We build handling machines for car-body plants, foundries and palletising lines, and these customers now ask for a heavy floor-mounted robot. Please design a six-axis industrial arm for our catalogue, about 400 a year.

1. It handles 360 kg at a reach of 2,826 mm from base axis to wrist centre. The load's centre lies 300 mm ahead of the tool flange and 350 mm off its axis. It must hold this load in any pose for as long as asked.
2. Loaded speeds: at least 80°/s at base, shoulder and elbow, 95°/s in wrist roll and bend, 140°/s at the flange.
3. It serves the full circle round its base, with overlap. The elbow turns at least 220°, and wrist roll and flange at least 300° either way.
4. It returns to a taught point within 0.3 mm.
5. Our tools follow the ISO 9409-1 pattern, but with M12 screws as our own standard: 200 mm pitch circle, 12 H7 pin, 125 H7 pilot.
6. Our floor frames have eight M24 bolts, two per side, 480 mm out from the centre and 117 mm either side of the centre line. The feet stay within 1.2 m square.
7. At most 2,600 kg, and movable by forklift.
8. Our existing cabinet feeds it: 600 V DC for motors, 24 V for brakes, position data over RS-422.
9. Lines for the customer's tool run with it as far as the elbow.
10. Gears, motors and connections are sealed to IP65, for 5 to 50 °C.
11. If power fails, every axis holds. If control fails, base, shoulder and elbow are stopped mechanically from full speed.
12. Any motor comes out without dismantling the arm, and oil is changed with the robot bolted down.
13. Mid-priced for its class: cost matters, but less than years of three-shift work.
14. We are a foundry and machine shop. A casting 1.8 m long is too long for our mills, and our grinder removes less than 0.5 mm.

---

**What 360 kg asks of each axis**

The load weighs 3.53 kN. I place the flange 290 mm ahead of the wrist centre, so the load's centre is √(590² + 350²) = 686 mm from it. Wrist roll (A4) and bend (A5) each see 3.53 × 0.686 = 2.4 kNm, and the flange axis (A6) sees 3.53 × 0.35 = 1.24 kNm.

The reach splits into 500 mm from base axis to shoulder, 1,300 mm of link arm and 1,025 mm of arm, whose roll axis lies 55 mm above the elbow. With the arm level, the load stands 1.71 m from the elbow (A3), which makes 6.0 kNm. It stands 3.01 m from the shoulder (A2), which makes 10.6 kNm. With the robot's own weight I estimate 7.7 kNm at A3 and 20.5 kNm at A2.

**One link on one side, and no parallel rod**

A parallel rod would let the A3 motor sit low at the shoulder. But a parallelogram locks when its bars line up, so it can't turn 180°, and the brief wants 220°. The A3 gear and motor therefore sit on the elbow, which turns 244°.

A forked link would support both sides but needs a second bearing at each joint. A single link beside the column puts both of its gear faces in one plane, which matters for grinding. The price is twist: the link's middle lies about 470 mm beside the arm's axis, and with the wrist bent sideways the load hangs 686 mm beyond that, which makes 4.1 kNm. A hollow casting about 400 mm wide, closed between its two hose openings, takes that there with about 1 MPa of shear, and the hoses run inside it. Stress and twist at the openings themselves are still to be worked out.

**Taking weight off the shoulder**

A2's gear is rated at 9.0 kNm, under half of 20.5. A gear and motor twice the size would also have to be carried round by A1. A counterbalance is lighter.

Coil springs with a nearly level pull of 57 to 72 kN over 260 mm have a rate of 58 kN/m and store 72² / (2 × 58) = 45 kJ. At about 0.2 kJ per kg that is some 220 kg of spring.

I use a pulling oil cylinder with two nitrogen accumulators instead. Bore 80 and rod 50 leave 30.6 cm². At 185 to 235 bar that pulls 57 to 72 kN on a crank of 187 mm, which gives up to 12.5 kNm. At 55 °C the pressure reaches 275 bar, under a 300 bar burst disc. The barrel's hoop stress is then 162 MPa in the wall and about 215 MPa at the seal's lead-in, in S355 steel. The rod is always in tension, so it can't buckle. Spherical bearings at both ends let the column's horn bend without forcing the rod sideways.

**Gears and motors**

Play of three arc minutes at the base would already move the wrist centre 2.5 mm. I choose bought cycloidal reducers, which have little play and bear 2.5 times their rating for starts and stops. Each motor has a holding brake and a resolver.

| Axis | Needed to hold | Rated | Peak |
|---|---|---|---|
| A1 | 0 | 8.2 kNm | 22.5 kNm |
| A2 | 8.6 kNm with counterbalance, 9.2 kNm once its gas has cooled to 20 °C | 9.0 kNm | 22.5 kNm |
| A3 | 7.7 kNm | 7.8 kNm | 19.5 kNm |
| A4, A5 | about 2.5 kNm | 2.8 kNm | 7.0 kNm |
| A6 | 1.24 kNm | 1.66 kNm | 4.5 kNm |

For A2 the motor gives 55 Nm × 200 × 0.85 = 9.35 kNm, so the gear sets the limit. A1 and A2 use the same type of reducer, and A1 and A3 the same type of motor. At their rated speeds, 89 to 157°/s, all motors turn at about 3,000 rpm.

**Wrist motors behind the elbow**

A3 has 0.1 kNm to spare, and 10 kg at the wrist centre would use all of it. So the three wrist motors sit behind the elbow, where they balance the arm. They drive three shafts, one inside another: a 60 mm tube for A4, a 38 mm tube for A5 and a 20 mm bar for A6. Mitre gears and belts in the cheeks carry A5 and A6 onward. The wrist holds no wiring, so A4 and A6 can turn 350° either way. The gears run in three oil rooms, and shaft seals keep the belts dry.

**Castings, and a link arm that fits no mill**

At 400 a year, patterns pay for themselves and large die-casting tools don't. Base, column and link arm are sand-cast in ductile iron. The arm and wrist housings are aluminium A356. In iron, the arm's 22 litres or so would add about 100 kg, or 1.3 kNm at A2 with the link level, which would overload it.

The link arm is 1,824 mm long. Its gear faces are raised lands with 0.45 mm to grind, done in one set-up. Three diamond pins per gear, in holes reamed in a jig, set the 1,300 mm in place of bored seats. Each of the 54 M16 screws bears on a spherical washer in a drilled cone, so its seat needs no milling. At A2, 27 screws at about 100 kN, with friction 0.12 and a mean radius of 155 mm, hold 50 kNm against the drive's 22.5.

Brackets and cylinder parts are milled, turned or sawn from stock. The drum and boxes are laser-cut and bent sheet.

**Stopping an axis that turns more than once**

A1 turns 370° in all, so a fixed stop would block it. Its stop block first drags a ring round by 44°, until three notches in the ring meet keys on the base.

The buffers of A1 and A2 are steel tubes. They bear the drive's peak, 22.5 / 0.265 = 85 kN, and fold at 200 kN, taking 10.5 kJ. I estimate 10.2 kJ from a loaded A1 at full speed. A folded buffer is replaced. In a rear crash of A2 the link arm also bends the accumulators' guard, but the manifold under it is bevelled clear.

**Cables and hoses**

Two 54 mm conduits lie in a rolling loop of 164 mm radius inside the drum and follow A1. One carries the cables of A3 to A6 through the link arm to a junction box on the arm. The other ends at the column with the cables of A1 and A2, and has room for the tool's lines, which continue in an 80 mm hose to the elbow. A board on the base reads all six resolvers and reports over RS-422.

**Assembly and service**

The column comes down on the base with its A1 gear fitted, and 27 screws go in from below on a stand. Then follow the A2 gear, link arm, arm, bench-built wrist, wrist motors and counterbalance. Every motor comes out alone. Without A2's motor and its brake the arm would fall with a load and rise without one, because the counterbalance's 12.5 kNm beats the arm's own 20.5 − 10.6 = 9.9. So the link is first set upright and locked by an M20 screw, which is parked in the column on a 25 mm spacer. Without the spacer it reaches 19 mm into the link arm and holds both ways. With the link upright the counterbalance pulls only 13 mm off the shoulder's axis, so the screw bears at most 7.7 + 0.7 = 8.4 kNm, or 24 kN at its radius of 345 mm. A1's oil drains through a hose to a plug in the far foot. Changing the A1 gear itself means lifting the robot off its frame.

**Check against the brief**

1. Reach: met, 2,826 mm. Holding 360 kg: met, but not on A2's motor alone. If the arm stands far out until the gas has cooled to 20 °C, A2 needs an estimated 9.2 kNm against 9.0. At 5 °C the gas pulls about 7% less, which makes it about 10 kNm, more than the motor gives for long. So the cabinet sets the brakes after ten seconds of standstill. A2's holds 110 Nm × 200 = 22 kNm for as long as asked, more than the 20.5 without any counterbalance. On its motor, A3 has only 1% over an estimated load, which proves nothing: the arm must be weighed, and lightened if it needs more. A3's brake holds 100 Nm × 195 = 19.5 kNm.
2. Speeds: met, with 89, 89, 93, 109, 112 and 157°/s.
3. Travel: met, with ±185° at the base, 244° at the elbow and ±350° at wrist roll and flange.
4. Return within 0.3 mm: to be tested.
5. Tool pattern: met, with eleven M12 threads and a reamed 12 mm pin hole on 200 mm, round a 125 mm pilot.
6. Floor frame: met; the eight bolt holes lie at 480 and 117 mm, and the feet span 1,034 mm.
7. Mass: met, 2,350 kg. Openings of 190 × 59 mm in the base's skirt take the forks.
8. Cabinet supply and data: voltages and RS-422 match. The buyer has yet to confirm that the cabinet gives peaks of 64 A on A1 to A3 and 40 A on A4 to A6, and 12 A for the brakes.
9. Tool lines to the elbow: met as conduits with room for them; the lines themselves are fitted to suit the tool.
10. IP65: to be tested. The drum and the back of the connection box are open and drained. Besides cables, earth lugs, an oil hose and sealed sockets they hold A1's stop and its gear, which has its own seal. Temperature: to be tested; the oil pressure stays under the burst disc at 55 °C.
11. Power failure: met. A2's brake holds 110 Nm × 200 = 22 kNm, more than the 20.5 without any counterbalance. A3 to A6 hold 19.5, 7.9, 7.7 and 4.1 kNm against 7.7, 2.5, 2.5 and 1.24, and A1 carries no weight. Crash stops: to be tested on A1 and A2, with 3% in hand on A1 if its drive no longer pushes. If a drive still pushes, its 85 kN add 4.5 kJ over the 52.5 mm of folding and the stop is missed on both, as A2 already uses 9 of its tube's 11° without that. The tubes must fold at 320 kN, which takes 16.8 kJ against A1's 14.7, and each stop block needs shear pins beside its two M16 screws, with ring, keys and ribs recalculated. Missed on A3, whose rubber buffers only catch a slow overrun; it needs folding steel buffers too, sized for the arm's energy and its drive's push.
12. Motors and oil: met, but the brakes come out with the motors, so the arm has to be propped first. At A2 the lock screw does this, but only with the link upright. If a dead motor keeps the link from getting there, the arm has to be held from above and from below.
13. Cost: not costed. Years of three-shift work: not shown. A2 and A3 run near their gears' rating, so the life of gears, bearings and belts must be calculated for a real duty cycle before release.
14. Shop limits: met in the design, but whether 0.45 mm of stock cleans both gear faces on so long a sand casting is to be tested. Such castings commonly warp by more, so they need straightening before grinding. The base's thick deck may shrink as it freezes, so the first castings are to be cut open, and chills added if they show holes.

The model that follows doesn't have the 320 kN tubes with their mounts and A3's folding buffers yet. We can't release the robot before they are in it.

design.py (build123d, millimetres) builds the pieces and their assembly, and ends with product, the parts list, where each made piece names the folder of its shop programs. Its other words: bodies: what moves as one, the first standing still; joins: how the copies of a body hold; joints: a tree, each at 0 in the pose drawn; stops: copies that meet at the end of a range; loops: pins that close a linkage; couples: gears, screws, belts and cables; followers: pushed along until they touch; springs: their two ends; cables: drawn only; order: each copy with the way it comes from, and how far; show: about six seconds of the product at work; stands: false if it is held, hung or bolted down; mounted: what a wall, door or bench holds; pushed: stays until it is moved on; yearly: how many are made in a year; spec: the ratings, loads, sizes and flows of such a product; drives: what moves each axis; tools: tool points with their payload. Part 1 of 5:

FILE: design.py
import math
from bisect import bisect
from collections import defaultdict, namedtuple
from functools import cache
from itertools import accumulate

from build123d import *


X, Y, Z = Vector(1, 0, 0), Vector(0, 1, 0), Vector(0, 0, 1)


def facing(at, way, across=None):
    """The plane through a point that looks along way, with its x axis along across."""
    way = Vector(way)
    return Plane(Vector(at), x_dir=across if across is not None else (Y if abs(way.X) > 0.7 else X), z_dir=way)


def polar(radius, angle):
    return radius * math.cos(math.radians(angle)), radius * math.sin(math.radians(angle))


def circle_of(radius, count, first=0):
    return [polar(radius, first + 360 * k / count) for k in range(count)]


def fan_of(radius, count, step, middle):
    return [polar(radius, middle + step * (k - (count - 1) / 2)) for k in range(count)]


def corners_of(half_x, half_y):
    return [(half_x, half_y), (-half_x, half_y), (-half_x, -half_y), (half_x, -half_y)]


def on(plane, points, height=0):
    """Points of a plane, in the coordinates of the piece."""
    return [plane.from_local_coords((x, y, height)) for x, y in points]


def side(y):
    """The plane at y that is seen from -y: its x and y are the piece's x and z."""
    return facing((0, y, 0), -Y)


# ---------------------------------------------------------------- Axes
SHOULDER_X, SHOULDER_Z = 500, 1045
LINK_LENGTH, ARM_LENGTH, ARM_OFFSET, FLANGE_X = 1300, 1025, 55, 290
POSE = {"A1": 0, "A2": -121, "A3": 127, "A4": 0, "A5": 33, "A6": 0}
TRAVEL = {"A1": (-185, 185), "A2": (-130, 20), "A3": (-100, 144), "A4": (-350, 350), "A5": (-120, 120), "A6": (-350, 350)}
SPEED = {"A1": 89, "A2": 89, "A3": 93, "A4": 109, "A5": 112, "A6": 157}

FLOOR = Location()
LINK = Pos(SHOULDER_X, 0, SHOULDER_Z) * Rot(0, POSE["A2"], 0)
ARM = LINK * Pos(LINK_LENGTH, 0, 0) * Rot(0, POSE["A3"], 0)
WRIST = ARM * Pos(ARM_LENGTH, 0, ARM_OFFSET)
SWING = WRIST * Rot(0, POSE["A5"], 0)

# ---------------------------------------------------------------- Standard sizes
PITCH = {3: 0.5, 5: 0.8, 6: 1, 8: 1.25, 10: 1.5, 12: 1.75, 14: 1.5, 16: 2, 20: 2.5, 22: 1.5, 24: 3, 63: 1.5}  # M14, M22 and M63 are fine, for ports
CLEAR = {3: 3.4, 5: 5.5, 6: 6.6, 8: 9, 10: 11, 12: 13.5, 16: 17.5, 20: 22, 24: 26}
CAP_HEAD = {3: (5.5, 2.5), 5: (8.5, 4), 6: (10, 5), 8: (13, 6), 10: (16, 8), 12: (18, 10), 16: (24, 14), 20: (30, 17)}  # ISO 4762: head, key
BUTTON_HEAD = {6: (10.5, 3.3, 4), 8: (14, 4.4, 5)}  # ISO 7380: head, height, key
NUT = {8: (13, 6.8), 10: (16, 8.4), 12: (18, 10.8), 63: (70, 7)}  # ISO 4032, and a gland's lock nut: across flats, height
WASHERS = {"Washer M12": (13, 24, 2.5), "Serrated washer": (6.4, 11, 0.7), "Sealing washer": (6.7, 11, 1)}  # bore, outside, thickness
CLINCH = {5: (6.4, 8.7, 2), 6: (8.7, 11, 4)}  # self-clinching nuts: shank, body, height
A3_SEAL, A4_SEAL, A5_SEAL, A6_SEAL, STUB_SEAL = (60, 80, 8), (80, 100, 10), (38, 52, 7), (20, 32, 7), (32, 45, 7)  # DIN 3760: shaft, bore, width
KEY = {6: (6, 3.5, 2.8), 8: (7, 4, 3.3), 10: (8, 5, 3.3)}  # DIN 6885, by width: height, depth in the shaft, depth in the hub
BEARINGS = {"6204": (20, 47, 14), "6205": (25, 52, 15), "6904": (20, 37, 9), "61910": (50, 72, 12), "6012": (60, 95, 18), "61920": (100, 140, 20)}
PIVOT_BEARING, EYE_BEARING = (60, 90, 44, 36, 80), (50, 75, 50, 28, 66)  # ISO 12240-1, series E and W: bore, outside, widths of inner and outer ring, sphere
BORE_CLIPS = {"Pivot": (PIVOT_BEARING, 3, 93.5, 7.6), "Eye": (EYE_BEARING, 2.5, 78, 6.6)}  # DIN 472, behind each outer ring: thickness, groove, width at the back
CLIP_PLAY = 0.15
K5, SLIP, PILOT_PLAY, TIGHT = 0.012, 0.03, 0.06, 0.06  # a shaft in its bearings and keyed hubs, a running fit, a spigot in its bore, a pin that is pressed
WARM = 0.03  # what a seat in a light-alloy casting loses when it is warm
SEAT = {name: outside - K5 for name, (_, outside, _) in BEARINGS.items()}  # N7, where an outer ring is pressed in
END_ROOM = 1  # ahead of a bearing that floats when its casting is warm, and of a motor's shaft in its socket
STOCK = 3  # on the machined faces of castings
LIP_SQUEEZE, CUFF_STRETCH = 0.12, 0.06  # shares by which seals and cuffs are drawn into their seats
SHEET, BEND = 3.04, 4
LEAD_IN, REAM_LEAD_IN, TURNED_EDGE, SAWN_EDGE = 0.8, 0.5, 0.6, 0.3  # chamfers
RADIAL_RING = (3, 2.4, 4.15)  # O-rings on turned spigots: cord, groove's depth and width

Hole = namedtuple("Hole", "at way d depth tap tap_depth ream through")
Ring = namedtuple("Ring", "plane outer inner depth wall")  # a round cut down from a plane; wall: "bore", "boss" or None for a face
Turning = namedtuple("Turning", "outside inside")  # steps of (diameter, up to z), from z = 0


def drilled(points, way, d, depth, through=True):
    return [Hole(Vector(p), way, d, depth, 0, 0, 0, through) for p in points]


def reamed(points, way, d, depth, through=False):
    return [Hole(Vector(p), way, round(d - (0.2 if d <= 13 else 0.5), 1), depth, 0, 0, d, through) for p in points]


def tapped(points, way, size, length, through=False):
    """Tapped holes for screws that go in by length, or through a wall of that thickness."""
    thread = length if through else length + 1.5 * PITCH[size]
    return [Hole(Vector(p), way, round(size - PITCH[size] + 0.001, 1), thread if through else thread + 2 * PITCH[size], size, thread, 0, through) for p in points]


def ported(planes, size, length, depth, sunk=0):
    """Short threads in holes that go on right through a wall; sunk: how far the planes may lie under a cast face."""
    return [hole._replace(depth=depth + sunk) for plane in planes for hole in tapped([plane.offset(sunk).origin], -plane.z_dir, size, length + sunk)]


def clinch_holes(seats, size):
    """Holes for self-clinching nuts; seats: their planes, on the sheet's far face."""
    return [h for seat in seats for h in drilled([seat.offset(-SHEET).origin], seat.z_dir, CLINCH[size][0], SHEET)]


def faced(plane, outer, inner=0):
    return Ring(plane.offset(STOCK), outer, inner, STOCK, None)


def bored(plane, d, depth, cored=None):
    return Ring(plane, d, d - 2 * STOCK if cored is None else cored, depth, "bore")


# ---------------------------------------------------------------- Reducers and motors, as sold
# A reducer's output face lies on z = 0 and its body above. pilot: diameter, and height of a spigot or (negative) depth of a recess.
Reducer = namedtuple("Reducer", "kind rated carrier case nose flange flange_z length case_screw case_holes output_screw output_holes posts pilot dowels sun ratio")
MAIN_POSTS, MAIN_ROWS, MAIN_STEP = (78, 198, 318), (165, 135), 13.5
MAIN = Reducer("cycloidal reducer", 9000, 190, 235, 215, 280, (25, 60), 180, 16, circle_of(257, 24, 7.5), 16,
               [p for a in MAIN_POSTS for p in fan_of(MAIN_ROWS[0], 6, MAIN_STEP, a) + fan_of(MAIN_ROWS[1], 3, MAIN_STEP, a)], MAIN_POSTS, (220, 10), circle_of(150, 3, 18), 30, 200)
ELBOW = Reducer("cycloidal reducer", 7800, 182, 198, 198, 232, (22, 47), 105, 16, circle_of(215, 18), 16, circle_of(168, 27), (0, 120, 240), (280, 10), circle_of(162, 3, 60), 30, 195)
ROLL = Reducer("hollow cycloidal reducer", 2800, 112, 125, 125, 155, (6, 61), 135, 10, circle_of(142, 20), 12,
               [p for a in (90, 210, 330) for p in fan_of(92, 4, 14, a)], (90, 210, 330), (110, -8), [], 32, 165)
PITCHER = Reducer("flat cycloidal reducer", 2800, 104, 118, 116, 134, (14, 30), 80, 8, circle_of(126, 24, 7.5), 12,
                  [p for a in (0, 120, 240) for p in fan_of(74, 5, 20, a)], (0, 120, 240), (105, -6), circle_of(74, 3, 60), 23, 160)
TWIST = Reducer("cycloidal reducer", 1800, 84, 98, 106, 127, (35, 64), 110, 10, fan_of(116, 8, 12, 90) + fan_of(116, 8, 12, 270), 10,
                circle_of(74, 12, 15), (0, 120, 240), (105, -6), [polar(74, 0)], 18, 115)
REDUCERS = {"Main": MAIN, "A3": ELBOW, "A4": ROLL, "A5": PITCHER, "A6": TWIST}
MAIN_BEARINGS, DISCS, REAR_PLATE, SPURS = ((0.32, 0.42), (0.67, 0.77)), ((0.43, 0.54), (0.55, 0.66)), 0.8, (0.83, 0.95)  # shares of the length
CRANK_CIRCLE, CRANK, ECCENTRIC, RACE, PIN_CIRCLE, POSTS = 0.56, 0.1, 0.15, 0.9, 0.99, (0.6, 0.89, 27)  # shares of the carrier's radius; the posts' half angle
THROW, RING_PINS, THREAD_DEPTH = 1, 40, {16: 31, 12: 22, 10: 22}
DOWEL, DIAMOND = (10, 30), (9.9, 2, 30)  # a diamond pin's head: size over its two lands, their width, its flanks' angle
EFFICIENCY, STAGE_EFFICIENCY, OVERLOAD = 0.85, 0.98, 2.5  # of a reducer; of a pair of gears or a belt; what a reducer bears to start and stop, over its rating
CASE_RING, FLANGE_RING = (3, 2.4, 4, 6), (2, 1.5, 2.7, 1.2)  # O-rings on a reducer's spigot and in a motor's flange: cord, groove's depth and width, way from the corner

# A motor's flange face lies on z = 0, its shaft below; flange, spigot and shaft to IEC 60072. longer: the part of its length that is added laminations, between the same end shields.
Motor = namedtuple("Motor", "name square length flange spigot screw holes shaft rated peak o_ring longer", defaults=[True, 0])
BIG = Motor("AC servomotor 190, 48 N m at 3000 rpm, 600 V, with 24 V brake 100 N m, resolver and shaft seal", 190, 420, 20, 180, 12, circle_of(107.5, 4, 45), (38, 80), 48, 140, longer=80)  # for A1 and A3
LONG = Motor("AC servomotor 190, 55 N m at 3000 rpm, 600 V, with 24 V brake 110 N m, resolver and shaft seal", 190, 460, 20, 180, 12, BIG.holes, BIG.shaft, 55, 140, longer=120)  # for A2
SMALL = Motor("AC servomotor 155, 24 N m at 3000 rpm, 600 V, with 24 V brake 48 N m, resolver and shaft seal", 155, 270, 16, 130, 10, circle_of(82.5, 4, 45), (32, 80), 24, 65, False)  # bedded in sealant
SHORT = Motor("AC servomotor 155, 18 N m at 3000 rpm, 600 V, with 24 V brake 36 N m, resolver and shaft seal", 155, 225, 16, 130, 10, SMALL.holes, (32, 58), 18, 50)  # for A6
MOTORS = {"Main": BIG, "Shoulder": LONG, "Wrist": SMALL, "Flange": SHORT}
PLUG_HEIGHT, POWER_PLUG, RESOLVER_PLUG = 42, (34, 0.6), (26, 0.88)  # diameter, place as a share of the motor's length

LINK_FACE_Y, LINK_INNER = -232, -238  # both outputs that carry the link arm, and its discs' inner faces
A1_OUT = facing((0, 0, 480), Z)
A2_CASE = facing((SHOULDER_X, LINK_FACE_Y, SHOULDER_Z), Y)
A2_OUT = A3_CASE = facing((0, LINK_FACE_Y, 0), Y)
A3_OUT = facing((LINK_LENGTH, LINK_FACE_Y, 0), Y)
A4_OUT = facing((-415, 0, 0), -X)
FORK_GAP = 116
A5_OUT = facing((0, FORK_GAP, 0), -Y)
A6_OUT = facing((250, 0, 0), -X, -Y)
MAIN_MOTOR_AT, ELBOW_MOTOR_AT = 345, 382  # from the output face
MAIN_DRAIN = facing((0, 0, -MAIN.pilot[1]), -Z)  # in the carrier's middle, which is the lowest point of the oil of A1

# ---------------------------------------------------------------- Mastering; all on the far side
# On each axis a gauge cartridge stands over a notch in the next link. Its pin is pushed in by a dial gauge, and dips deepest at the axis's mastering angle.
MASTERED = {"A1": 0, "A2": -90, "A3": 90, "A4": 0, "A5": 0, "A6": 0}
GAUGE_THREAD, GAUGE_REACH, GAUGE_BOSS, NOTCH = (10, 12), 41, 30, (8, 3)  # thread and its length; from the cartridge's seat to the notch's face; width and depth
HOLDER_SIZE, HOLDER_SCREWS, HOLDER_FOOT = (105, 10, 20, 12), [(-98, 0), (-85, 0)], 26  # behind and ahead of the cartridge, width, thickness


def gauge_hole(seat):
    return ported([seat], *GAUGE_THREAD, GAUGE_REACH)


def notch(seat):
    """The point of a drill, under a cartridge's seat."""
    return drilled([seat.offset(-GAUGE_REACH).origin], -seat.z_dir, NOTCH[0], NOTCH[1] - 0.3 * NOTCH[0], False)


def seen_from(frame, plane):
    return Plane(frame.inverse() * plane.location)

# ---------------------------------------------------------------- End stops of A1 and A2
# Two of the gear's case screws hold a block with a crash buffer at each end. On A2 it runs between two ribs of the link arm.
# A1 turns more than once round, so its block first drags a ring along, until the ends of the ring's three notches meet their keys on the pedestal.
# The ring lies on the pedestal's shoulder, and the gear's case above shuts it in.
# A crash buffer bears the drive's peak of 85 kN unharmed. It folds at 200 kN, which stops the loaded arm from full speed in 11 degrees of A1 or 9 of A2, and is then replaced.
BUFFERS, CRASH_BUFFER = {"Slim": (26, 58), "Main": (40, 45), "Wrist": (24, 15)}, (45, 80, 5.5)  # diameter, height; wall
OVERRUN = 1  # degrees from the end of an axis's range to its buffer
BLOCK, BLOCK_HEIGHT, BLOCK_GRIP, BLOCK_BUFFER, BLOCK_TOE = (240, 289, 15), 64, 40, (265, 40), 8  # radii and half angle; the buffers' radius and height, and how far they are aimed inward
BLOCK_SCREWS, BLOCK_AT = [MAIN.case_holes[0], MAIN.case_holes[-1]], {"A1": 180, "A2": 75}  # angles on the gear's flange
BLOCK_FACES = [facing((*polar(BLOCK_BUFFER[0], way * BLOCK[2]), BLOCK_BUFFER[1]), polar(1, way * (BLOCK[2] + 90 + BLOCK_TOE)), Z) for way in (-1, 1)]
BLOCK_REACH = max(math.degrees(math.atan2(p.Y, p.X)) for p in on(BLOCK_FACES[1], [(0, way * CRASH_BUFFER[0] / 2) for way in (1, -1)], CRASH_BUFFER[1]))
BLOCK_HOLES = [*drilled(on(Plane.XY, BLOCK_SCREWS, BLOCK_HEIGHT), -Z, CLEAR[16], BLOCK_HEIGHT), *[h for face in BLOCK_FACES for h in tapped([face.origin], -face.z_dir, 8, 12)]]
BLOCK_RINGS = [Ring(facing((*p, BLOCK_HEIGHT), Z), 26, CLEAR[16], BLOCK_HEIGHT - BLOCK_GRIP, None) for p in BLOCK_SCREWS]
STOP_RIBS = [sorted(end - BLOCK_AT["A2"] + way * (OVERRUN + BLOCK_REACH + thick) for thick in (0, 7)) for end, way in zip(TRAVEL["A2"], (-1, 1))]  # angles on the link arm
STOP_RIB_TIP = (240, 289, -226)  # stands out of the link's disc to meet the whole buffer: radii, top
TRAIL_SEAT, TRAIL_KEY, TRAIL_KEYS = (197, 222, 455), (213, 6), (60, 180, 300)  # the pedestal's shoulder: radii, height; a key's radius and half angle; where the keys stand
TRAIL_RING, TRAIL_T, TRAIL_LUG, TRAIL_PLAY = 236, 25.4, (292, 5), 2  # outer radius, plate, the lug's radius and half angle, play on the cast seat
TRAIL = TRAVEL["A1"][1] + OVERRUN + BLOCK_REACH + TRAIL_LUG[1] - BLOCK_AT["A1"]  # how far the ring is dragged each way

# ---------------------------------------------------------------- Base, drum and boxes
SKIRT_R, BAND_R, BAND_Z = 510, 444, (100, 148)
FOOT_REACH, FOOT_WIDTH, FOOT_HEIGHT, FOOT_NOTCH = 516, 350, 68, (110, 32)
ANCHOR = (480, 117)  # eight M24 floor bolts
ANCHORS = [p for u, v in corners_of(*ANCHOR) for p in ((u, v), (v, u))]
FLOOR_PINS = [(0, ANCHOR[0]), (0, -ANCHOR[0])]
FORK_TUNNEL = (265, 455, 38, 97)  # x from, x to, z from, z to
DECK_Z = 435  # underside of the pedestal's top
# A hose leads the oil of the A1 gear to a passage through the far foot, with a union on its inner end and the drain plug on its outer
FOOT_PORT, FOOT_PORT_Y, UNION_LENGTH = (80, 28), (442, FOOT_REACH), 45
FOOT_PORTS = [facing((FOOT_PORT[0], y, FOOT_PORT[1]), way) for y, way in zip(FOOT_PORT_Y, (-Y, Y))]
DRAINS = circle_of(365, 4, 45)  # let water out of the drum, and take the screws that hold the casting on the router
DRUM_TOP, DRUM_HALF, DRUM_LIP, DRUM_FLAT, DRUM_SCREW_Z, DRUM_SCREWS = 530, 152.5, 42, 12, 125, (-145, -90, 0, 90, 145)
DRUM_R = BAND_R + 0.1
DRUM_MOVES = [DRUM_LIP, (BEND, 90 - DRUM_HALF), DRUM_FLAT, (DRUM_R, 2 * DRUM_HALF), DRUM_FLAT, (BEND, 90 - DRUM_HALF), DRUM_LIP]
LIP_CENTRE = Vector(polar(DRUM_R + SHEET + BEND, DRUM_HALF)) + Vector(polar(DRUM_FLAT, DRUM_HALF + 90))
DRUM_START = (LIP_CENTRE.X - DRUM_LIP, -LIP_CENTRE.Y + BEND + SHEET / 2)
BOX_HALF = LIP_CENTRE.Y - BEND  # inside of the connection box, on the drum's lips
BOX_SCREWS = [(-432, 118), (-432, 408)]
BOX_X, BOX_STEP, BOX_Z, BOX_FRONT = (-550, -515), 268, (104, 430), -418
PLATE_SCREWS = [(-497, z) for z in (125, 185, 245)]
PLATE_LIP, PLATE_Z, UPSTAND = 32, (BOX_Z[0], BOX_STEP - 1), (-436, DRUM_TOP - 2)
HOOD_LINE = [(BOX_X[1], BOX_STEP + SHEET / 2), (BOX_X[0] + SHEET / 2, BOX_STEP + SHEET / 2), (BOX_X[0] + SHEET / 2, BOX_Z[1] - SHEET / 2), (UPSTAND[0], BOX_Z[1] - SHEET / 2), UPSTAND]
HOOD_SIDE = [(BOX_X[0] + SHEET + BEND, BOX_STEP), (BOX_X[1], BOX_STEP, 3), (BOX_X[1], BOX_Z[0], 3), (BOX_FRONT, BOX_Z[0], 3), (BOX_FRONT, BOX_Z[1], 3), (BOX_X[0] + SHEET + BEND, BOX_Z[1])]
ACCESS, ACCESS_D = [facing((-ANCHOR[0], way * ANCHOR[1], BOX_Z[1]), Z) for way in (1, -1)], 52  # in the hood, for a socket spanner on the two rear floor bolts
PANEL = facing((BOX_X[0], 0, 349), -X, -Y)  # carries the converter board
PLATE = facing((BOX_X[1], 0, 186), -X, -Y)  # carries the sockets
BOARD_SIZE, BOARD_HOLES, BOARD_LIFT, BOARD_T = (160, 100), corners_of(75, 45), 10, 1.6
BOARD_PLUGS = [(-66, 0), *[(x, y) for y in (-38, 38) for x in (-45, -5, 35)]]  # the link to the cabinet, then the six resolvers
LID_SIZE, LID_SHEET, LID_BEND, LID_POSTS = (330, 144, 110), 1.9, 2.5, [(-148, 0), (148, 0)]
LID_GAP, LID_GASKET, POST_LENGTH = 0.2, (6, 3), 110  # at the corners; foam strip: width, thickness
LID_LIFT = POST_LENGTH + LID_SHEET - LID_SIZE[2]  # the posts set the foam's squeeze, 37%
PANEL_SLOT = (-112, 0, 30, 90)  # for the grommet of the resolver cables: centre, width, height
GROMMET_HOLES, SIGNAL_D = [(0, 12 * k) for k in range(-3, 4)], 7
MOTOR_SOCKET, MOTOR_SOCKET_CUT, MOTOR_SOCKET_SCREWS = (-55, 0), (36, 112), corners_of(16, 65)  # heavy connector, size 24 B
DATA_SOCKET, DATA_SOCKET_CUT, DATA_SOCKET_SCREWS = (-12, 30), 20.2, corners_of(12, 12)  # M23 socket
SOCKET_FLANGE, SOCKET_DEPTH = 4, 44  # with the sealed back shell
SUPPLY_PORT, SUPPLY_THREAD, SUPPLY_CUT, SUPPLY_DEPTH, EARTH = (50, 20), 63, 63.5, 28, (150, -10)  # the gland for the user's lines, and the earth screw, under which the plate is bare
DECK_EARTHS = [facing((*polar(425, a), BAND_Z[1]), Z, way) for a, way in ((205, -Y), (183, -X))]  # bare spots for the leads from the plate and to the link arm
LANES, LOOP_CLAMP_HEIGHT, LOOP_RING, LOOP_ANGLES = (330, 390), 38, 66, (150, 50, -50)  # the conduits in the drum: radii; clamp; angles of the clamps on base and column, and of the bend
DECK_CLAMP = facing((*polar(sum(LANES) / 2, LOOP_ANGLES[0]), BAND_Z[1]), Z, polar(1, LOOP_ANGLES[0] - 90))
CLAMP_SCREWS = [(-34, 0), (34, 0)]
A1_GAUGE = facing((*polar(DRUM_R + SHEET / 2, 55), DRUM_TOP + GAUGE_REACH), Z, polar(1, 145))  # on the column's table, over a notch in the drum's edge
DRUM_PIN = facing((*polar(BAND_R, 55), DRUM_SCREW_Z), polar(1, 55), Z)  # a dowel keeps that notch in its place
MOTOR_INLET, DATA_INLET = [facing(p, -X, -Y) for p in on(PLATE, [MOTOR_SOCKET, DATA_SOCKET])]
DRUM_NUTS, PLATE_NUTS = [[facing(p, -way * Y) for way in (1, -1) for p in on(side(way * (BOX_HALF - SHEET)), points)] for points in (BOX_SCREWS, PLATE_SCREWS)]
POST_NUTS, SOCKET_NUTS = [[facing(p, X) for p in on(plane, points, -SHEET)] for plane, points in ((PANEL, LID_POSTS), (MOTOR_INLET, MOTOR_SOCKET_SCREWS))]
DRUM_HOLES = [*clinch_holes(DRUM_NUTS, 6), *reamed([DRUM_PIN.offset(DRUM_R + SHEET - BAND_R).origin], -DRUM_PIN.z_dir, DOWEL[0] + 0.03, SHEET, True)]
BOX_HOLES = [*tapped(on(PANEL, BOARD_HOLES), X, 3, SHEET, True), *clinch_holes(POST_NUTS, 6)]
PLATE_HOLES = [*clinch_holes(SOCKET_NUTS, 5), *clinch_holes(PLATE_NUTS, 6), *tapped(on(DATA_INLET, DATA_SOCKET_SCREWS), X, 3, SHEET, True)]

BASE_RINGS = [
    faced(A1_OUT, 2 * TRAIL_SEAT[1] + 4, 200), bored(A1_OUT, MAIN.pilot[0], A1_OUT.origin.Z - DECK_Z + STOCK),
    Ring(Plane.XY.offset(BAND_Z[1]), 2 * BAND_R + 14, 2 * BAND_R, BAND_Z[1] - BAND_Z[0], "boss"),
    *[Ring(facing((x, y, BAND_Z[0] - 2), Z), 58, 0, BAND_Z[0] - 2 - FOOT_HEIGHT, None) for x, y in ANCHORS],
    faced(facing((0, 0, 0), -Z), 1104, 880)]
BASE_HOLES = [
    *drilled(on(Plane.XY, ANCHORS, FOOT_HEIGHT), -Z, CLEAR[24], FOOT_HEIGHT), *reamed(on(Plane.XY, FLOOR_PINS), Z, 20, FOOT_NOTCH[1] + 30, True),
    *drilled(on(A1_OUT, MAIN.output_holes), -Z, CLEAR[16], A1_OUT.origin.Z - DECK_Z), *reamed(on(A1_OUT, MAIN.dowels[:1]), -Z, DOWEL[0], 20),
    *[h for a in DRUM_SCREWS for h in tapped([(*polar(BAND_R, a), DRUM_SCREW_Z)], -Vector(polar(1, a)), 8, 13)], *reamed([DRUM_PIN.origin], -DRUM_PIN.z_dir, DOWEL[0], DOWEL[1]),
    *tapped(on(DECK_CLAMP, CLAMP_SCREWS) + [spot.origin for spot in DECK_EARTHS], -Z, 8, 14),
    *ported(FOOT_PORTS, 14, 10, (FOOT_PORT_Y[1] - FOOT_PORT_Y[0]) / 2 + 2, 1)]
BASE_DRAINS = drilled(on(Plane.XY, DRAINS, BAND_Z[1]), -Z, 8, 36)

# ---------------------------------------------------------------- Counterbalance; x runs along the cylinder from its pivot
# Oil on the rod's side of the piston, 30.6 cm2, is charged to 185 bar at 20 C with the link upright; the stroke of 260 squeezes 7 l of gas to 6.2 and raises it to 235 bar, or 275 at 55 C.
# Both ends turn on spherical bearings, so the horn may bend under that pull and the fork may lie where it is cast.
OIL_BAR = 275
PIVOT = Vector(-327, -410, 933)
CRANK_PIN = (-35, 184)  # on the link arm


def crank_pin(a2):
    return (Pos(SHOULDER_X, PIVOT.Y, SHOULDER_Z) * Rot(0, a2, 0) * Pos(CRANK_PIN[0], 0, CRANK_PIN[1])).position


EYE_X = (crank_pin(POSE["A2"]) - PIVOT).length
CYLINDER = Pos(PIVOT) * Rot(0, -math.degrees(math.asin((crank_pin(POSE["A2"]).Z - PIVOT.Z) / EYE_X)), 0)
HEAD_HALF, REAR_HEAD_R, REAR_HEAD_X, FRONT_HEAD_X, BARREL_SEAT = 55, 78, 98, (414, 479), 8
BARREL_D, BORE_D, ROD_D, PISTON_LENGTH, PISTON_X, ROD_SEAT = 95, 80, 50, 50, 116, 16  # bore, rod and piston
OVERTRAVEL, SEAL_CONE = 18, (3, 30)  # room for the piston in the rear head; lead-ins for the seals: length, angle
BARREL_X = (REAR_HEAD_X - BARREL_SEAT, FRONT_HEAD_X[0] + BARREL_SEAT)
TIE_RODS, TIE_ROD_X = corners_of(42, 42), (REAR_HEAD_X - 22, 496)
EYE_R, EYE_WIDTH, EYE_NECK, EYE_SHANK, STUD_LENGTH = 55, 40, 60, 85, 70
ROD_LENGTH = round(EYE_X - EYE_SHANK - PISTON_X - PISTON_LENGTH + ROD_SEAT)
ROD_AT = EYE_X - EYE_SHANK - ROD_LENGTH
PISTON_AT = ROD_AT + ROD_SEAT - PISTON_LENGTH
PIVOT_D, PIVOT_STEM, PIVOT_HALF, CRANK_D = PIVOT_BEARING[0], 55, HEAD_HALF + 2, EYE_BEARING[0]
HORN_FACE_Y, PIVOT_SEAT = PIVOT.Y + PIVOT_HALF, 82
PIVOT_PIN = Turning([(PIVOT_STEM + TIGHT, PIVOT_SEAT), (PIVOT_D - SLIP, PIVOT_SEAT + 2 * PIVOT_HALF - 0.5)], [])
PIVOT_SLEEVE = Turning([(69, PIVOT_HALF - PIVOT_BEARING[2] / 2)], [(PIVOT_D + 0.2, PIVOT_HALF - PIVOT_BEARING[2] / 2)])  # two clamp the bearing's inner ring between horn and cap
PIVOT_PIN_HOLES = [*tapped([(0, 0, PIVOT_PIN.outside[-1][1])], -Z, 16, 23), *tapped([(0, 0, 0)], Z, 16, 23)]  # one cap keeps the cylinder on the pin, the other the pin in the horn
PIVOT_CAP = Turning([(124, 8), (40, 12)], [(CLEAR[16], 12)])
EAR_Y, EAR_R, FORK_Y, CRANK_SEAT_Y, PIN_HEAD = -490, 80, (-382, -438), -304, 8
CRANK_PIN_SHAPE = Turning([(CRANK_D - SLIP, 143), (CRANK_D + TIGHT, CRANK_SEAT_Y - EAR_Y - PIN_HEAD), (74, CRANK_SEAT_Y - EAR_Y)], [])
CRANK_PIN_HOLES = tapped([(x, 0, CRANK_PIN_SHAPE.outside[-1][1]) for x in (-12, 12)], -Z, 10, 15)  # for a puller
KEEPER, KEEPER_Y, KEEPER_ANGLE = (10, 20), -464, 135  # a set screw in the outer ear, whose tip stands in a groove of the pin
KEEPER_WAY = Vector(polar(1, KEEPER_ANGLE)[0], 0, polar(1, KEEPER_ANGLE)[1])
KEEPER_AXIS = facing((CRANK_PIN[0], KEEPER_Y, CRANK_PIN[1]), KEEPER_WAY, Y)
KEEPER_GROOVE = (44, *[CRANK_SEAT_Y - KEEPER_Y + way * (KEEPER[0] / 2 + 0.5) for way in (-1, 1)])
PISTON = Turning([(BORE_D - 0.1, PISTON_LENGTH)], [(32, 20), (CLEAR[20], PISTON_LENGTH - ROD_SEAT), (ROD_D, PISTON_LENGTH)])
PISTON_GROOVE, ROD_GROOVE, SEAT_GROOVE, SEAT_RING = (65, 30, 40.5), (60, 456, 463.5), (54, 41, 44.4), (ROD_D, 2.5)  # diameter, from, to; the O-ring between rod and piston
O_RING = (84, 2.5, 3.4, 1.9)  # bore, cord, groove's width and depth
PORT_X, PORT_R, PORT_D, PORT_RING = 436, 33, 8, (10, 2, 1.5)  # O-ring: bore, cord, depth of its recess
GAITER_X, GAITER_R, GAITER_SEAT = (FRONT_HEAD_X[1], EYE_X - EYE_SHANK), (36, 46, 58), (64, 10)
GUARD_LUG = -34
MANIFOLD_X, MANIFOLD_Z, MANIFOLD_Y, MANIFOLD_SCREWS = (415, 465), (122, 172), (-72, -45, 45, 157), [(455, -22), (455, 22)]
FLASK_Z, FLASK_Y, FLASK_R, FLASK_LENGTH, FLASK_NECK, FLASK_STUD = 147, (-45, 130), 84, 388, 45, 14  # studs and ports to DIN 3852
BURST_Z = 85
# When the rear buffer of A2 folds, the link arm bends the guard down. Under the guard the manifold's edge is bevelled and its screws are sunk, so that nothing under pressure is struck
MANIFOLD_BEVEL, MANIFOLD_BEVEL_Y, MANIFOLD_SEAT_Z, MANIFOLD_NOTCH = (138, 40), (-40, 128), 132, 18  # the bevel's height on the front face, and its slope; the notches' width
BEVEL_FACE = Plane(Pos(MANIFOLD_X[1], sum(MANIFOLD_BEVEL_Y) / 2, MANIFOLD_BEVEL[0]) * Rot(0, MANIFOLD_BEVEL[1], 0))
GUARD_Y, GUARD_SCREWS, GUARD_FOOT = (-25, 110), [(0, 130), (85, 130)], (-16, 20)
GUARD_LINE = [(-32, REAR_HEAD_R + SHEET / 2), (6, REAR_HEAD_R + SHEET / 2), (6, 212), (36, 242), (390, 242), (MANIFOLD_X[1] + SHEET / 2, 182), (MANIFOLD_X[1] + SHEET / 2, 120)]

GUARD_HOLES = drilled([(*GUARD_FOOT, REAR_HEAD_R + SHEET)], -Z, CLEAR[8], SHEET) + drilled([(MANIFOLD_X[1] + SHEET, y, z) for y, z in GUARD_SCREWS], -X, CLEAR[8], SHEET)
REAR_HEAD_RINGS = [bored(side(-HEAD_HALF), PIVOT_BEARING[1] - K5, HEAD_HALF + PIVOT_BEARING[3] / 2, 0), bored(facing((0, HEAD_HALF, 0), Y), PIVOT_BEARING[4] + 2, HEAD_HALF - PIVOT_BEARING[3] / 2 + 0.5, 0),
                   bored(facing((REAR_HEAD_X, 0, 0), X), BARREL_D, BARREL_SEAT, 0), bored(facing((BARREL_X[0], 0, 0), X), BORE_D + 1, OVERTRAVEL, 0)]
VENT = facing((BARREL_X[0] - OVERTRAVEL / 2, 0, -HEAD_HALF), -Z)  # of the dry side
REAR_HEAD_HOLES = [*tapped(on(facing((REAR_HEAD_X, 0, 0), X), TIE_RODS), -X, 12, 22), *tapped([(*GUARD_FOOT, REAR_HEAD_R)], -Z, 8, 13), *ported([VENT], 5, 5, HEAD_HALF - BORE_D / 2 + 2)]
FRONT_HEAD_FACE = facing((FRONT_HEAD_X[0], 0, 0), -X)
CUFF_X = FRONT_HEAD_X[1] + GAITER_SEAT[1]
FRONT_HEAD_RINGS = [bored(FRONT_HEAD_FACE, BARREL_D, BARREL_SEAT, 0), bored(FRONT_HEAD_FACE.offset(-BARREL_SEAT), ROD_D + 0.05, CUFF_X - BARREL_X[1] + 0.5, 0),
                    Ring(facing((CUFF_X, 0, 0), X), 3 * HEAD_HALF, *GAITER_SEAT, "boss")]
FRONT_HEAD_HOLES = [*drilled(on(FRONT_HEAD_FACE, TIE_RODS), X, 13, FRONT_HEAD_X[1] - FRONT_HEAD_X[0]),
                    *drilled([(BARREL_X[1], 0, PORT_R), (BARREL_X[1], -PORT_R, 0)], X, PORT_D + 0.5, PORT_X - BARREL_X[1] + 5, False),
                    *drilled([(PORT_X, 0, HEAD_HALF)], -Z, PORT_D, HEAD_HALF - PORT_R, False), *tapped([(PORT_X, -HEAD_HALF, 0)], Y, 14, 12),
                    *drilled([(PORT_X, -HEAD_HALF, 0)], Y, PORT_D, HEAD_HALF - PORT_R, False), *tapped(on(Plane.XY, MANIFOLD_SCREWS, HEAD_HALF), -Z, 10, 13)]
MANIFOLD_HOLES = [*drilled(on(Plane.XY, MANIFOLD_SCREWS, MANIFOLD_SEAT_Z), -Z, CLEAR[10], MANIFOLD_SEAT_Z - HEAD_HALF),
                  *drilled([(PORT_X, 0, HEAD_HALF)], Z, PORT_D, FLASK_Z - HEAD_HALF, False),
                  *[h for y, way in ((MANIFOLD_Y[0], Y), (MANIFOLD_Y[3], -Y)) for h in drilled([(PORT_X, y, FLASK_Z)], way, 12, 118, False)], *tapped([(PORT_X, MANIFOLD_Y[3], FLASK_Z)], -Y, 14, 12),
                  *drilled([(PORT_X, MANIFOLD_Y[1], BURST_Z)], Y, 6, -MANIFOLD_Y[1], False),
                  *tapped([(PORT_X, MANIFOLD_Y[0], FLASK_Z), (PORT_X, MANIFOLD_Y[1], BURST_Z)], Y, 14, 12), *tapped([(MANIFOLD_X[0], y, FLASK_Z) for y in FLASK_Y], X, 22, FLASK_STUD),
                  *tapped([(MANIFOLD_X[1], y, z) for y, z in GUARD_SCREWS], -X, 8, 13)]
MANIFOLD_RINGS = [Ring(facing((PORT_X, 0, HEAD_HALF), -Z), PORT_RING[0] + 2 * PORT_RING[1] + 0.8, PORT_D, PORT_RING[2], None)]
BARREL, ROD = Turning([(BARREL_D - PILOT_PLAY, BARREL_X[1] - BARREL_X[0])], [(BORE_D, BARREL_X[1] - BARREL_X[0])]), Turning([(ROD_D - SLIP, ROD_LENGTH)], [])
ROD_HOLES = [*tapped([(0, 0, 0)], Z, 20, 28), *tapped([(0, 0, ROD_LENGTH)], -Z, 24, STUD_LENGTH / 2)]
EYE_RINGS = [bored(side(-EYE_WIDTH / 2), EYE_BEARING[1] - K5, (EYE_WIDTH + EYE_BEARING[3]) / 2, 0), bored(facing((0, EYE_WIDTH / 2, 0), Y), EYE_BEARING[4] + 3, (EYE_WIDTH - EYE_BEARING[3]) / 2 + 0.5, 0)]
EYE_HOLES = tapped([(-EYE_SHANK, 0, 0)], X, 24, STUD_LENGTH / 2)

# ---------------------------------------------------------------- Rotating column
COLUMN_WALL, TABLE_R, TABLE_Z, DOME_R, DOME_TOP, SHOULDER_R, SHOULDER_Y = 18, 447, (533, 580), 340, 820, 326, (-234, 108)
DOME_CORNER, SHOULDER_CORNER = 170, 60
NECK = [(120, 565), (495, 565), (515, 740), (500, 1045), (205, 1140), (168, 800)]
NECK_Y, HORN_Y, HORN_R = (-136, 100), (-312, -215), 68
HORN_BACK_Y = HORN_Y[1] + 10  # the inner end of the pivot's boss
HORN = [(-40, 600), (-110, 600, 20), (-412, 884, 40), (-385, 985, 40), (-300, 985, 60), (-120, 830, 60), (-40, 800)]
HORN_WEB = [(-160, 700, 14), (-300, 835, 14), (-245, 880, 14), (-160, 815, 14)]
HORN_ROOM, HORN_ROOM_Y = [(-105, 630, 10), (-370, 876, 10), (-256, 917, 10), (-105, 787, 10)], (-267, -237)  # the horn is a box, cored from inside the dome
STAY, STAY_R, STAY_WALL = (Vector(-305, -255, 875), Vector(-170, -140, 690)), (30, 125), 24  # a hollow cone on the horn's inner side: ends, radii, wall
HOSE_SLOT = (348, 432, 66, 142)  # radii and angles of the harness's way up through the table
TABLE_UNDER, TABLE_PAD = 552, facing((-396, 135, TABLE_Z[1] + 6), Z, polar(1, 232))  # the pad carries the blue conduit's first holder
TABLE_CLAMP = facing((*polar(sum(LANES) / 2, LOOP_ANGLES[1]), TABLE_UNDER), -Z, polar(1, LOOP_ANGLES[1] + 90))
RIDGE, RIDGE_Y = (27, 72, 9), (-190, -70)  # the raised band on the shoulder: angles of its step and of where it runs out, height
A2_GAUGE = facing((SHOULDER_X + polar(345, 115)[0], LINK_INNER + GAUGE_REACH, SHOULDER_Z + polar(345, 115)[1]), Y, (polar(1, 115)[0], 0, polar(1, 115)[1]))
# A screw parked in the column locks A2 with the link upright: without the spacer under its head it reaches into the link arm
LOCK_SCREW, LOCK_BOSS, LOCK_SPACER = (20, 60), (60, 44, 14, (-8, 0)), Turning([(32, 25)], [(CLEAR[20], 25)])
A2_LOCK = facing((SHOULDER_X + polar(345, 80)[0], LINK_INNER + GAUGE_REACH, SHOULDER_Z + polar(345, 80)[1]), Y, (polar(1, 80)[0], 0, polar(1, 80)[1]))
COLUMN_CLAMP = facing((-150, -326, 655), -Y)
FILLER = Vector(112, -282, 785)
DOME_DRAIN = facing((-DOME_R - 2, 0, 604), -X)  # for the oil that stands round the A1 gear's case
A1_SEAT, A2_SEAT = facing(on(A1_OUT, [(0, 0)], MAIN.flange_z[1])[0], -Z), facing(on(A2_CASE, [(0, 0)], MAIN.flange_z[1])[0], -Y)
A1_MOTOR, A2_MOTOR = A1_OUT.offset(MAIN_MOTOR_AT), A2_CASE.offset(MAIN_MOTOR_AT)
HORN_FACE = facing((PIVOT.X, HORN_FACE_Y, PIVOT.Z), -Y)
SHOULDER_CENTRE, DRAIN_WAY = Vector(SHOULDER_X, 0, SHOULDER_Z), Vector(polar(1, -80)[0], 0, polar(1, -80)[1])
A2_PORTS = [facing(SHOULDER_CENTRE + (185, SHOULDER_Y[1], -65), Y), facing(SHOULDER_CENTRE + (SHOULDER_R + 1) * DRAIN_WAY, DRAIN_WAY, Y)]  # filler, at the oil's level, and drain
SEAT_DEPTH, PAD_R, PAD_DEPTH = 50, 145, 32
PAD_ROOM_R, PAD_FLANGE, PAD_BOSS = 129, 18, 26  # a motor's pad is cored out from behind, down to a flange with a boss for each screw

PIVOT_BORE = bored(HORN_FACE, PIVOT_STEM, PIVOT_SEAT + 3)
COLUMN_RINGS = [
    *[r for seat in (A1_SEAT, A2_SEAT) for r in (faced(seat, 2 * MAIN.flange + 8, 2 * MAIN.case - 12), bored(seat, 2 * MAIN.case, SEAT_DEPTH))],
    *[r for pad in (A1_MOTOR, A2_MOTOR) for r in (faced(pad, 2 * PAD_R + 6, BIG.spigot - 12), bored(pad, BIG.spigot, PAD_DEPTH))],
    faced(HORN_FACE, 2 * HORN_R + 8)]
COLUMN_HOLES = [
    *tapped(on(A1_OUT, MAIN.case_holes, MAIN.flange_z[1]), Z, 16, 25), *tapped(on(A2_CASE, MAIN.case_holes, MAIN.flange_z[1]), Y, 16, 25),
    *tapped(on(A1_MOTOR, BIG.holes), -Z, 12, 20), *tapped(on(A2_MOTOR, BIG.holes), -Y, 12, 20),
    *[h for seat in (COLUMN_CLAMP, TABLE_CLAMP, TABLE_PAD) for h in tapped(on(seat, CLAMP_SCREWS), -seat.z_dir, 8, 13)], *gauge_hole(A1_GAUGE), *gauge_hole(A2_GAUGE),
    *tapped([FILLER], -Z, 22, 12), *drilled([FILLER], -Z, 14, 90, False), *[h for port in A2_PORTS for h in tapped([port.origin], -port.z_dir, 22, COLUMN_WALL + 5, True)],
    *tapped([DOME_DRAIN.origin], X, 14, COLUMN_WALL + 5, True), *tapped([A2_LOCK.origin], -Y, LOCK_SCREW[0], A2_LOCK.origin.Y - SHOULDER_Y[0] - 2, True)]
COLUMN_FIXING = drilled(on(Plane.XY, [polar(405, a) for a in (-75, 60, 200)], TABLE_Z[1] + 20), -Z, 8, 70)  # for the screws that hold the casting on the router

# ---------------------------------------------------------------- Link arm; x runs from A2 to A3, -y is outward, +z is its back
LINK_WALL, LINK_RIM, LINK_MID, DISC_R, HEAD_R = 14, 27, -345, 322, 202
OUTWARD = facing((0, 0, 0), -Y)
# The link arm fits no mill of the shop, and the grinder takes under 0.5, so its two gear joints ask nothing of the casting's sizes.
# Each gear is located by three diamond pins, relieved along the radius, in holes reamed in one jig, and its spigot is only guided by a cored recess. Each screw bears on a spherical washer in a drilled cone.
# The gear faces are raised lands, ground parallel in one set-up until they are clean, which may be 2 under size; the robot's calibration takes that out
GRIND, RECESS_PLAY, WASHER_SEAT, SPHERICAL_WASHER = 0.45, 4, (31, 1.4), (17, 30)  # the seat's drill, and its depth to the cone; the washer's bore and outside
LINK_ROWS = [(x, -half, half, 244, crown, (1.8, 2.8), -LINK_MID) for x, half, crown in (
    (-200, 128, 660), (-150, 182, 670), (-80, 222, 680), (10, 236, 686), (160, 234, 690), (330, 226, 694), (600, 211, 700), (820, 198, 672), (1020, 192, 648), (1200, 197, 630),
    (1290, 197, 620), (1350, 188, 614), (1400, 165, 610))]
LINK_ROOM = [(x, wall - half, half - wall, low + LINK_WALL, high - wall, n, mid) for x, _, half, low, high, n, mid in LINK_ROWS[3:-2] for wall in [LINK_RIM if x < 400 else LINK_WALL]]
LOWER_MOUTH = [(-260, -415), (-100, -455, 400), (10, -492, 400), (400, -725), (400, -800), (-260, -800)]  # x, y
UPPER_MOUTH = [(960, -690), (1130, -530, 400), (1265, -408, 200), (1375, -338, 60), (1520, -338), (1520, -800), (960, -800)]  # low enough to leave the rim 5 thick
GATE_PAD = (30, 75)  # where the gate is cut off the hub's rim
LIP_ROUND = (249, 124)  # blunts the lower mouth's lip: x, diameter
HUB_BLOCK = [(-260, -300), (178, -300), (178, -55, 40), (70, 45, 80), (-30, 75), (-260, 75)]  # x, z: what stays solid round the long screws
CLIFF = [(-340, -345), (-46, 74, 20), (-20, 112), (-20, 340), (-340, 340)]  # cut back for the piston rod
EAR_WEB = [(-35, 130), (40, 152), (170, 168), (170, 203), (123, 205), (48, 228), (-6, 254)]  # joins the outer ear to the mouth's rim
FORK_SLOT = [(-200, 60), (-45, 90), (22, 134, 30), (160, 290), (160, 360), (-200, 360)]
HUB_HOLLOW = [(-175, -135, 8), (-14, 44, 14), (62, 20, 30), (160, -64, 20), (160, -280), (-175, -280)]  # the block is cored
CHANNEL = (184, 298, -295)  # radii and floor of the channel in the disc's inner face
WINDOW, STOP_POCKET, STOP_FLOOR_Y = (245, 296, -111, -72), (236, 294, 134, 226), -315  # radii and angles
SCREW_POCKET, SHORT_SEAT_Y, LONG_SEAT_Y, HEAD_SEAT_Y, HEAD_MOUTH_R = (116, 184, 42), -325, -445, -315, 184
POCKET_FLOORS = (LONG_SEAT_Y, SHORT_SEAT_Y, SHORT_SEAT_Y)
LOAD_PADS, LOAD_PAD_SIZE, LOAD_PAD_Y, LOAD_PAD_SCREWS = (532, 602), (100, 40), -708, 34

STOP_LUG = (244, 280, 174, 214, -192)  # meets the A3 buffers: radii, angles about A3, top
LOWER_CLAMP = facing((220, -392, 58), -Y)
UPPER_CLAMP = facing((1222, HEAD_SEAT_Y - 6, 62), -Y, Vector(1, 0, 0.25))
LINK_EARTH = facing((226, -372, -10), -Y, -Z)  # a bare spot for the earth lead
A2_NOTCH = seen_from(Pos(SHOULDER_X, 0, SHOULDER_Z) * Rot(0, MASTERED["A2"], 0), A2_GAUGE)
A2_LOCK_HOLE = seen_from(Pos(SHOULDER_X, 0, SHOULDER_Z) * Rot(0, MASTERED["A2"], 0), A2_LOCK)
A3_GAUGE = facing((polar(262, 284)[0], STOP_LUG[4] + GAUGE_REACH, polar(262, 284)[1]), Y)  # in the arm's disc, over the lug
A3_NOTCH = Plane(Pos(LINK_LENGTH, 0, 0) * Rot(0, MASTERED["A3"], 0) * A3_GAUGE.location)
SEGMENT, SEGMENT_T, SEGMENT_SCREWS, SEGMENT_HOLES = (239, 291, 159, 224), 28, fan_of(265, 2, 15, 176) + fan_of(265, 2, 15, 204), fan_of(265, 2, 28, 190)
# The segment and its buffer are for a narrower range of A2; the lug that they would meet is left out
A2_LONG, A2_SHORT = MAIN.output_holes[:9], MAIN.output_holes[9:]
SEGMENT_FACE = facing((polar(265, SEGMENT[2])[0], STOP_FLOOR_Y - SEGMENT_T / 2, polar(265, SEGMENT[2])[1]), (polar(1, SEGMENT[2] - 90)[0], 0, polar(1, SEGMENT[2] - 90)[1]), Y)

LINK_HOLES = [
    *drilled(on(A2_OUT, A2_SHORT), -Y, CLEAR[16], LINK_FACE_Y - SHORT_SEAT_Y), *drilled(on(A2_OUT, A2_LONG), -Y, CLEAR[16], LINK_FACE_Y - LONG_SEAT_Y),
    *drilled(on(A3_OUT, ELBOW.output_holes), -Y, CLEAR[16], LINK_FACE_Y - HEAD_SEAT_Y), *reamed(on(A2_OUT, MAIN.dowels) + on(A3_OUT, ELBOW.dowels), -Y, DOWEL[0], 20),
    *reamed(on(side(EAR_Y + PIN_HEAD), [CRANK_PIN]), Y, CRANK_D, CHANNEL[2] - EAR_Y - PIN_HEAD, True), *tapped(on(side(STOP_FLOOR_Y), SEGMENT_SCREWS), Y, 10, CHANNEL[2] - STOP_FLOOR_Y, True),
    *drilled([KEEPER_AXIS.offset(EAR_R).origin], -KEEPER_WAY, CLEAR[10], EAR_R - CRANK_D / 2 - KEEPER[1], False),
    *tapped([KEEPER_AXIS.offset(CRANK_D / 2 + KEEPER[1]).origin], -KEEPER_WAY, KEEPER[0], KEEPER[1] + 1, True),
    *tapped([*on(LOWER_CLAMP, CLAMP_SCREWS), *on(UPPER_CLAMP, CLAMP_SCREWS), LINK_EARTH.origin], Y, 8, 14), *notch(A2_NOTCH), *notch(A3_NOTCH),
    *drilled([A2_LOCK_HOLE.offset(-GAUGE_REACH).origin], -Y, CLEAR[LOCK_SCREW[0]], 24, False),
    *tapped(on(side(LOAD_PAD_Y), [(x, z) for x in LOAD_PADS for z in (-LOAD_PAD_SCREWS, LOAD_PAD_SCREWS)]), Y, 8, 12)]
LINK_SEATS = [h for plane, holes, y in ((A2_OUT, A2_SHORT, SHORT_SEAT_Y), (A2_OUT, A2_LONG, LONG_SEAT_Y), (A3_OUT, ELBOW.output_holes, HEAD_SEAT_Y))
              for h in drilled(on(plane, holes, y - LINK_FACE_Y), Y, *WASHER_SEAT, False)]
SEGMENT_DRILLING = [*drilled(on(side(STOP_FLOOR_Y - SEGMENT_T), SEGMENT_SCREWS), Y, CLEAR[10], SEGMENT_T), *drilled(on(side(STOP_FLOOR_Y - SEGMENT_T), SEGMENT_HOLES), Y, 14, SEGMENT_T),
                    *tapped([SEGMENT_FACE.origin], -SEGMENT_FACE.z_dir, 8, 12)]
SEGMENT_RINGS = [Ring(facing(p, -Y), 18, CLEAR[10], 11, None) for p in on(side(STOP_FLOOR_Y - SEGMENT_T), SEGMENT_SCREWS)]

# ---------------------------------------------------------------- Arm; the origin lies on A3
ARM_WALL, ARM_FRONT_X, ARM_REAR_X, TUBE_R, ELBOW_R = 14, 439, -155, 150, 290
ARM_ROWS = [(x, low, high, -half, half, n, 0) for x, low, high, half, n in (
    (-100, -204, 312, 102, 4), (0, -215, 288, 128, 3.4), (100, -196, 246, 144, 2.8), (190, -160, 216, 148, 2.3), (260, -130, 205, 148, 2.1), (350, -101, 203, 148, 2), (425, -93, 203, 148, 2))]
GEAR_CASE, GEAR_WALL, BULKHEAD_X = (215, 540, 60), 20, (-82, -54)  # width, height, corner
A3_BOSS_DEPTH, JUNCTION_ROOM = 44, (80, 32, 10)  # the motor's bosses reach the gear case's wall; the junction box's pad is cored out from inside: length, width, corner
A3_SEAT, A3_MOTOR = facing(on(A3_CASE, [(0, 0)], ELBOW.flange_z[1])[0], -Y), A3_CASE.offset(ELBOW_MOTOR_AT)
ARM_FRONT, ARM_REAR = facing((ARM_FRONT_X, 0, ARM_OFFSET), X), facing((ARM_REAR_X, 0, ARM_OFFSET), -X)
BUFFER_ARC, BUFFER_Y = (240, 286, 10, 62, -229), -208  # radii, angles, top
BUFFER_FACES = [facing((polar(263, a)[0], BUFFER_Y, polar(263, a)[1]), (polar(1, a + turn)[0], 0, polar(1, a + turn)[1]), Y) for a, turn in ((BUFFER_ARC[2], -90), (BUFFER_ARC[3], 90))]
HOLDER = facing((325, -35, 212), Z, Vector(*polar(1, 35)))
JUNCTION, JUNCTION_SIZE, JUNCTION_SCREWS = facing((195, 25, 238), Z), (90, 150, 76), [(-55, 0), (55, 0)]
JUNCTION_INLET = facing((0, -JUNCTION_SIZE[1] / 2, JUNCTION_SIZE[2] / 2 + 1), -Y)
POWER_GLAND, SIGNAL_GLAND = (29, 24), (20, 18)  # M25 and M16: across flats, height
POWER_GLANDS = [facing((x, JUNCTION_SIZE[1] / 2 + POWER_GLAND[1], z), Y) for x, z in ((-20, 19), (-20, 56), (20, 56), (20, 19))]
SIGNAL_GLANDS = [facing((-JUNCTION_SIZE[0] / 2 - SIGNAL_GLAND[1], y, z), -X) for y, z in ((53, 30), (28, 56), (53, 56), (28, 30))]
ADAPTER_LENGTH, ADAPTER_FLANGE, ADAPTER_SPIGOT, ADAPTER_SCREWS = 110, 25, (180, 6), circle_of(108, 16)  # inside
MOTOR_PLATE_T, MOTOR_PLATE_SCREWS, MOTOR_PLATE_PINS = 20, [(y, z) for y in (-97.5, 97.5) for z in (-200, -100, 0, 100, 200)], [(-97.5, -150), (97.5, 150)]
GEAR_CENTRES, SPACER_T = 160, 65
MOTOR_SLIDE, HEAD_CHANNEL = 6, (16.5, 150, 7)  # the motors of A4 and A5 slide to tension their belts, on screws whose heads lie in channels: width, length, depth
WRIST_MOTORS = {"A4": (0, GEAR_CENTRES), "A6": (0, 0), "A5": (0, -GEAR_CENTRES)}
A4_BEARING_X = -79
A3_FLOOR = side(-123)  # of the A3 gear's oil room, with the shaft seal that shuts it off from the arm's hollow
A3_PORTS = [facing((0, -136, way * 226), way * Z) for way in (1, -1)]  # filler and drain, sunk in the disc's sloping back
BULKHEAD_HOLES = [facing(p, -X) for p in on(facing((BULKHEAD_X[0], 0, ARM_OFFSET), X), circle_of(72, 4, 45))]

ARM_RINGS = [
    faced(A3_SEAT, 2 * ELBOW.flange + 6, 2 * ELBOW.case - 12), bored(A3_SEAT, 2 * ELBOW.case, 36), faced(A3_MOTOR, 2 * PAD_R + 6, BIG.spigot - 12), bored(A3_MOTOR, BIG.spigot, 20),
    faced(ARM_FRONT, 2 * TUBE_R + 10, ADAPTER_SPIGOT[0] - 12), bored(ARM_FRONT, ADAPTER_SPIGOT[0], 12),
    bored(facing((BULKHEAD_X[0], 0, ARM_OFFSET), -X), SEAT["6012"], A4_BEARING_X + BEARINGS["6012"][2] + END_ROOM - BULKHEAD_X[0], 84), bored(A3_FLOOR, A3_SEAL[1], 13)]
ARM_HOLES = [
    *tapped(on(A3_CASE, ELBOW.case_holes, ELBOW.flange_z[1]), Y, 16, 30), *tapped(on(A3_MOTOR, BIG.holes), -Y, 12, 20), *tapped(on(ARM_FRONT, ADAPTER_SCREWS), -X, 12, 25),
    *tapped(on(ARM_REAR, MOTOR_PLATE_SCREWS), X, 8, 15), *reamed(on(ARM_REAR, MOTOR_PLATE_PINS), X, DOWEL[0], 18),
    *[h for face in BUFFER_FACES for h in tapped([face.origin], -face.z_dir, 8, 12)], *tapped(on(HOLDER, CLAMP_SCREWS) + on(JUNCTION, JUNCTION_SCREWS), -Z, 8, 13),
    *gauge_hole(A3_GAUGE), *[h for port in A3_PORTS for h in tapped([port.offset(26).origin], -port.z_dir, 14, 52, True)],
    *tapped([hole.origin for hole in BULKHEAD_HOLES], X, 8, 10)]
# For the screws that hold the casting on the router; set screws then shut those in the gear case
ARM_FIXING = [*drilled(on(A3_SEAT, fan_of(268, 3, 75, 225), STOCK), Y, 8, 42), *drilled([hole.origin for hole in BULKHEAD_HOLES], X, 6, BULKHEAD_X[1] - BULKHEAD_X[0])]
ADAPTER_FRONT, ADAPTER_REAR = Plane.XY.offset(ADAPTER_LENGTH), facing((0, 0, -ADAPTER_SPIGOT[1]), -Z)
ADAPTER_RINGS = [
    faced(ADAPTER_FRONT, 2 * ROLL.flange + 10, 2 * ROLL.case - 12), bored(ADAPTER_FRONT, 2 * ROLL.case, ADAPTER_LENGTH - ADAPTER_FLANGE - STOCK), faced(Plane.XY.offset(ADAPTER_FLANGE), 2 * ROLL.case, A4_SEAL[1] - 12),
    faced(ADAPTER_REAR, ADAPTER_SPIGOT[0] + 20, A4_SEAL[1] - 12), Ring(ADAPTER_REAR, 2 * TUBE_R + 10, ADAPTER_SPIGOT[0] - 3 * PILOT_PLAY, ADAPTER_SPIGOT[1], "boss"),
    bored(ADAPTER_REAR, A4_SEAL[1], ADAPTER_SPIGOT[1] + ADAPTER_FLANGE + 0.5)]
ADAPTER_PORTS = [facing((*polar(TUBE_R - 1.5, a), ADAPTER_FLANGE + 7), polar(1, a), Z) for a in (45, -60)]  # filler and drain of A4
COLLAR_R, A4_GAUGE_X, A4_GAUGE_ANGLE = 128, -406, 9  # the notch lies on the wrist's collar, between two of the gear's screws
A4_GAUGE = facing((A4_GAUGE_X, *polar(COLLAR_R + GAUGE_REACH, A4_GAUGE_ANGLE)), (0, *polar(1, A4_GAUGE_ANGLE)), X)
ADAPTER_PAD = seen_from(Pos(-ARM_LENGTH, 0, -ARM_OFFSET) * ARM_FRONT.location, A4_GAUGE.offset(-HOLDER_SIZE[3]))  # carries the gauge's holder
ADAPTER_PAD_R, ADAPTER_PAD_Z = COLLAR_R + GAUGE_REACH - HOLDER_SIZE[3], ADAPTER_PAD.origin.Z - HOLDER_SIZE[0] - 2
ADAPTER_HOLES = [*drilled(on(Plane.XY, ADAPTER_SCREWS), Z, CLEAR[12], ADAPTER_FLANGE), *tapped(on(ADAPTER_FRONT, ROLL.case_holes), -Z, 10, 20)]
ADAPTER_SIDE_HOLES = [*ported(ADAPTER_PORTS, 14, 10, TUBE_R - ROLL.case, STOCK), *tapped(on(ADAPTER_PAD, HOLDER_SCREWS), -ADAPTER_PAD.z_dir, 6, 8)]
MOTOR_PLATE_TOP = Plane.XY.offset(MOTOR_PLATE_T)
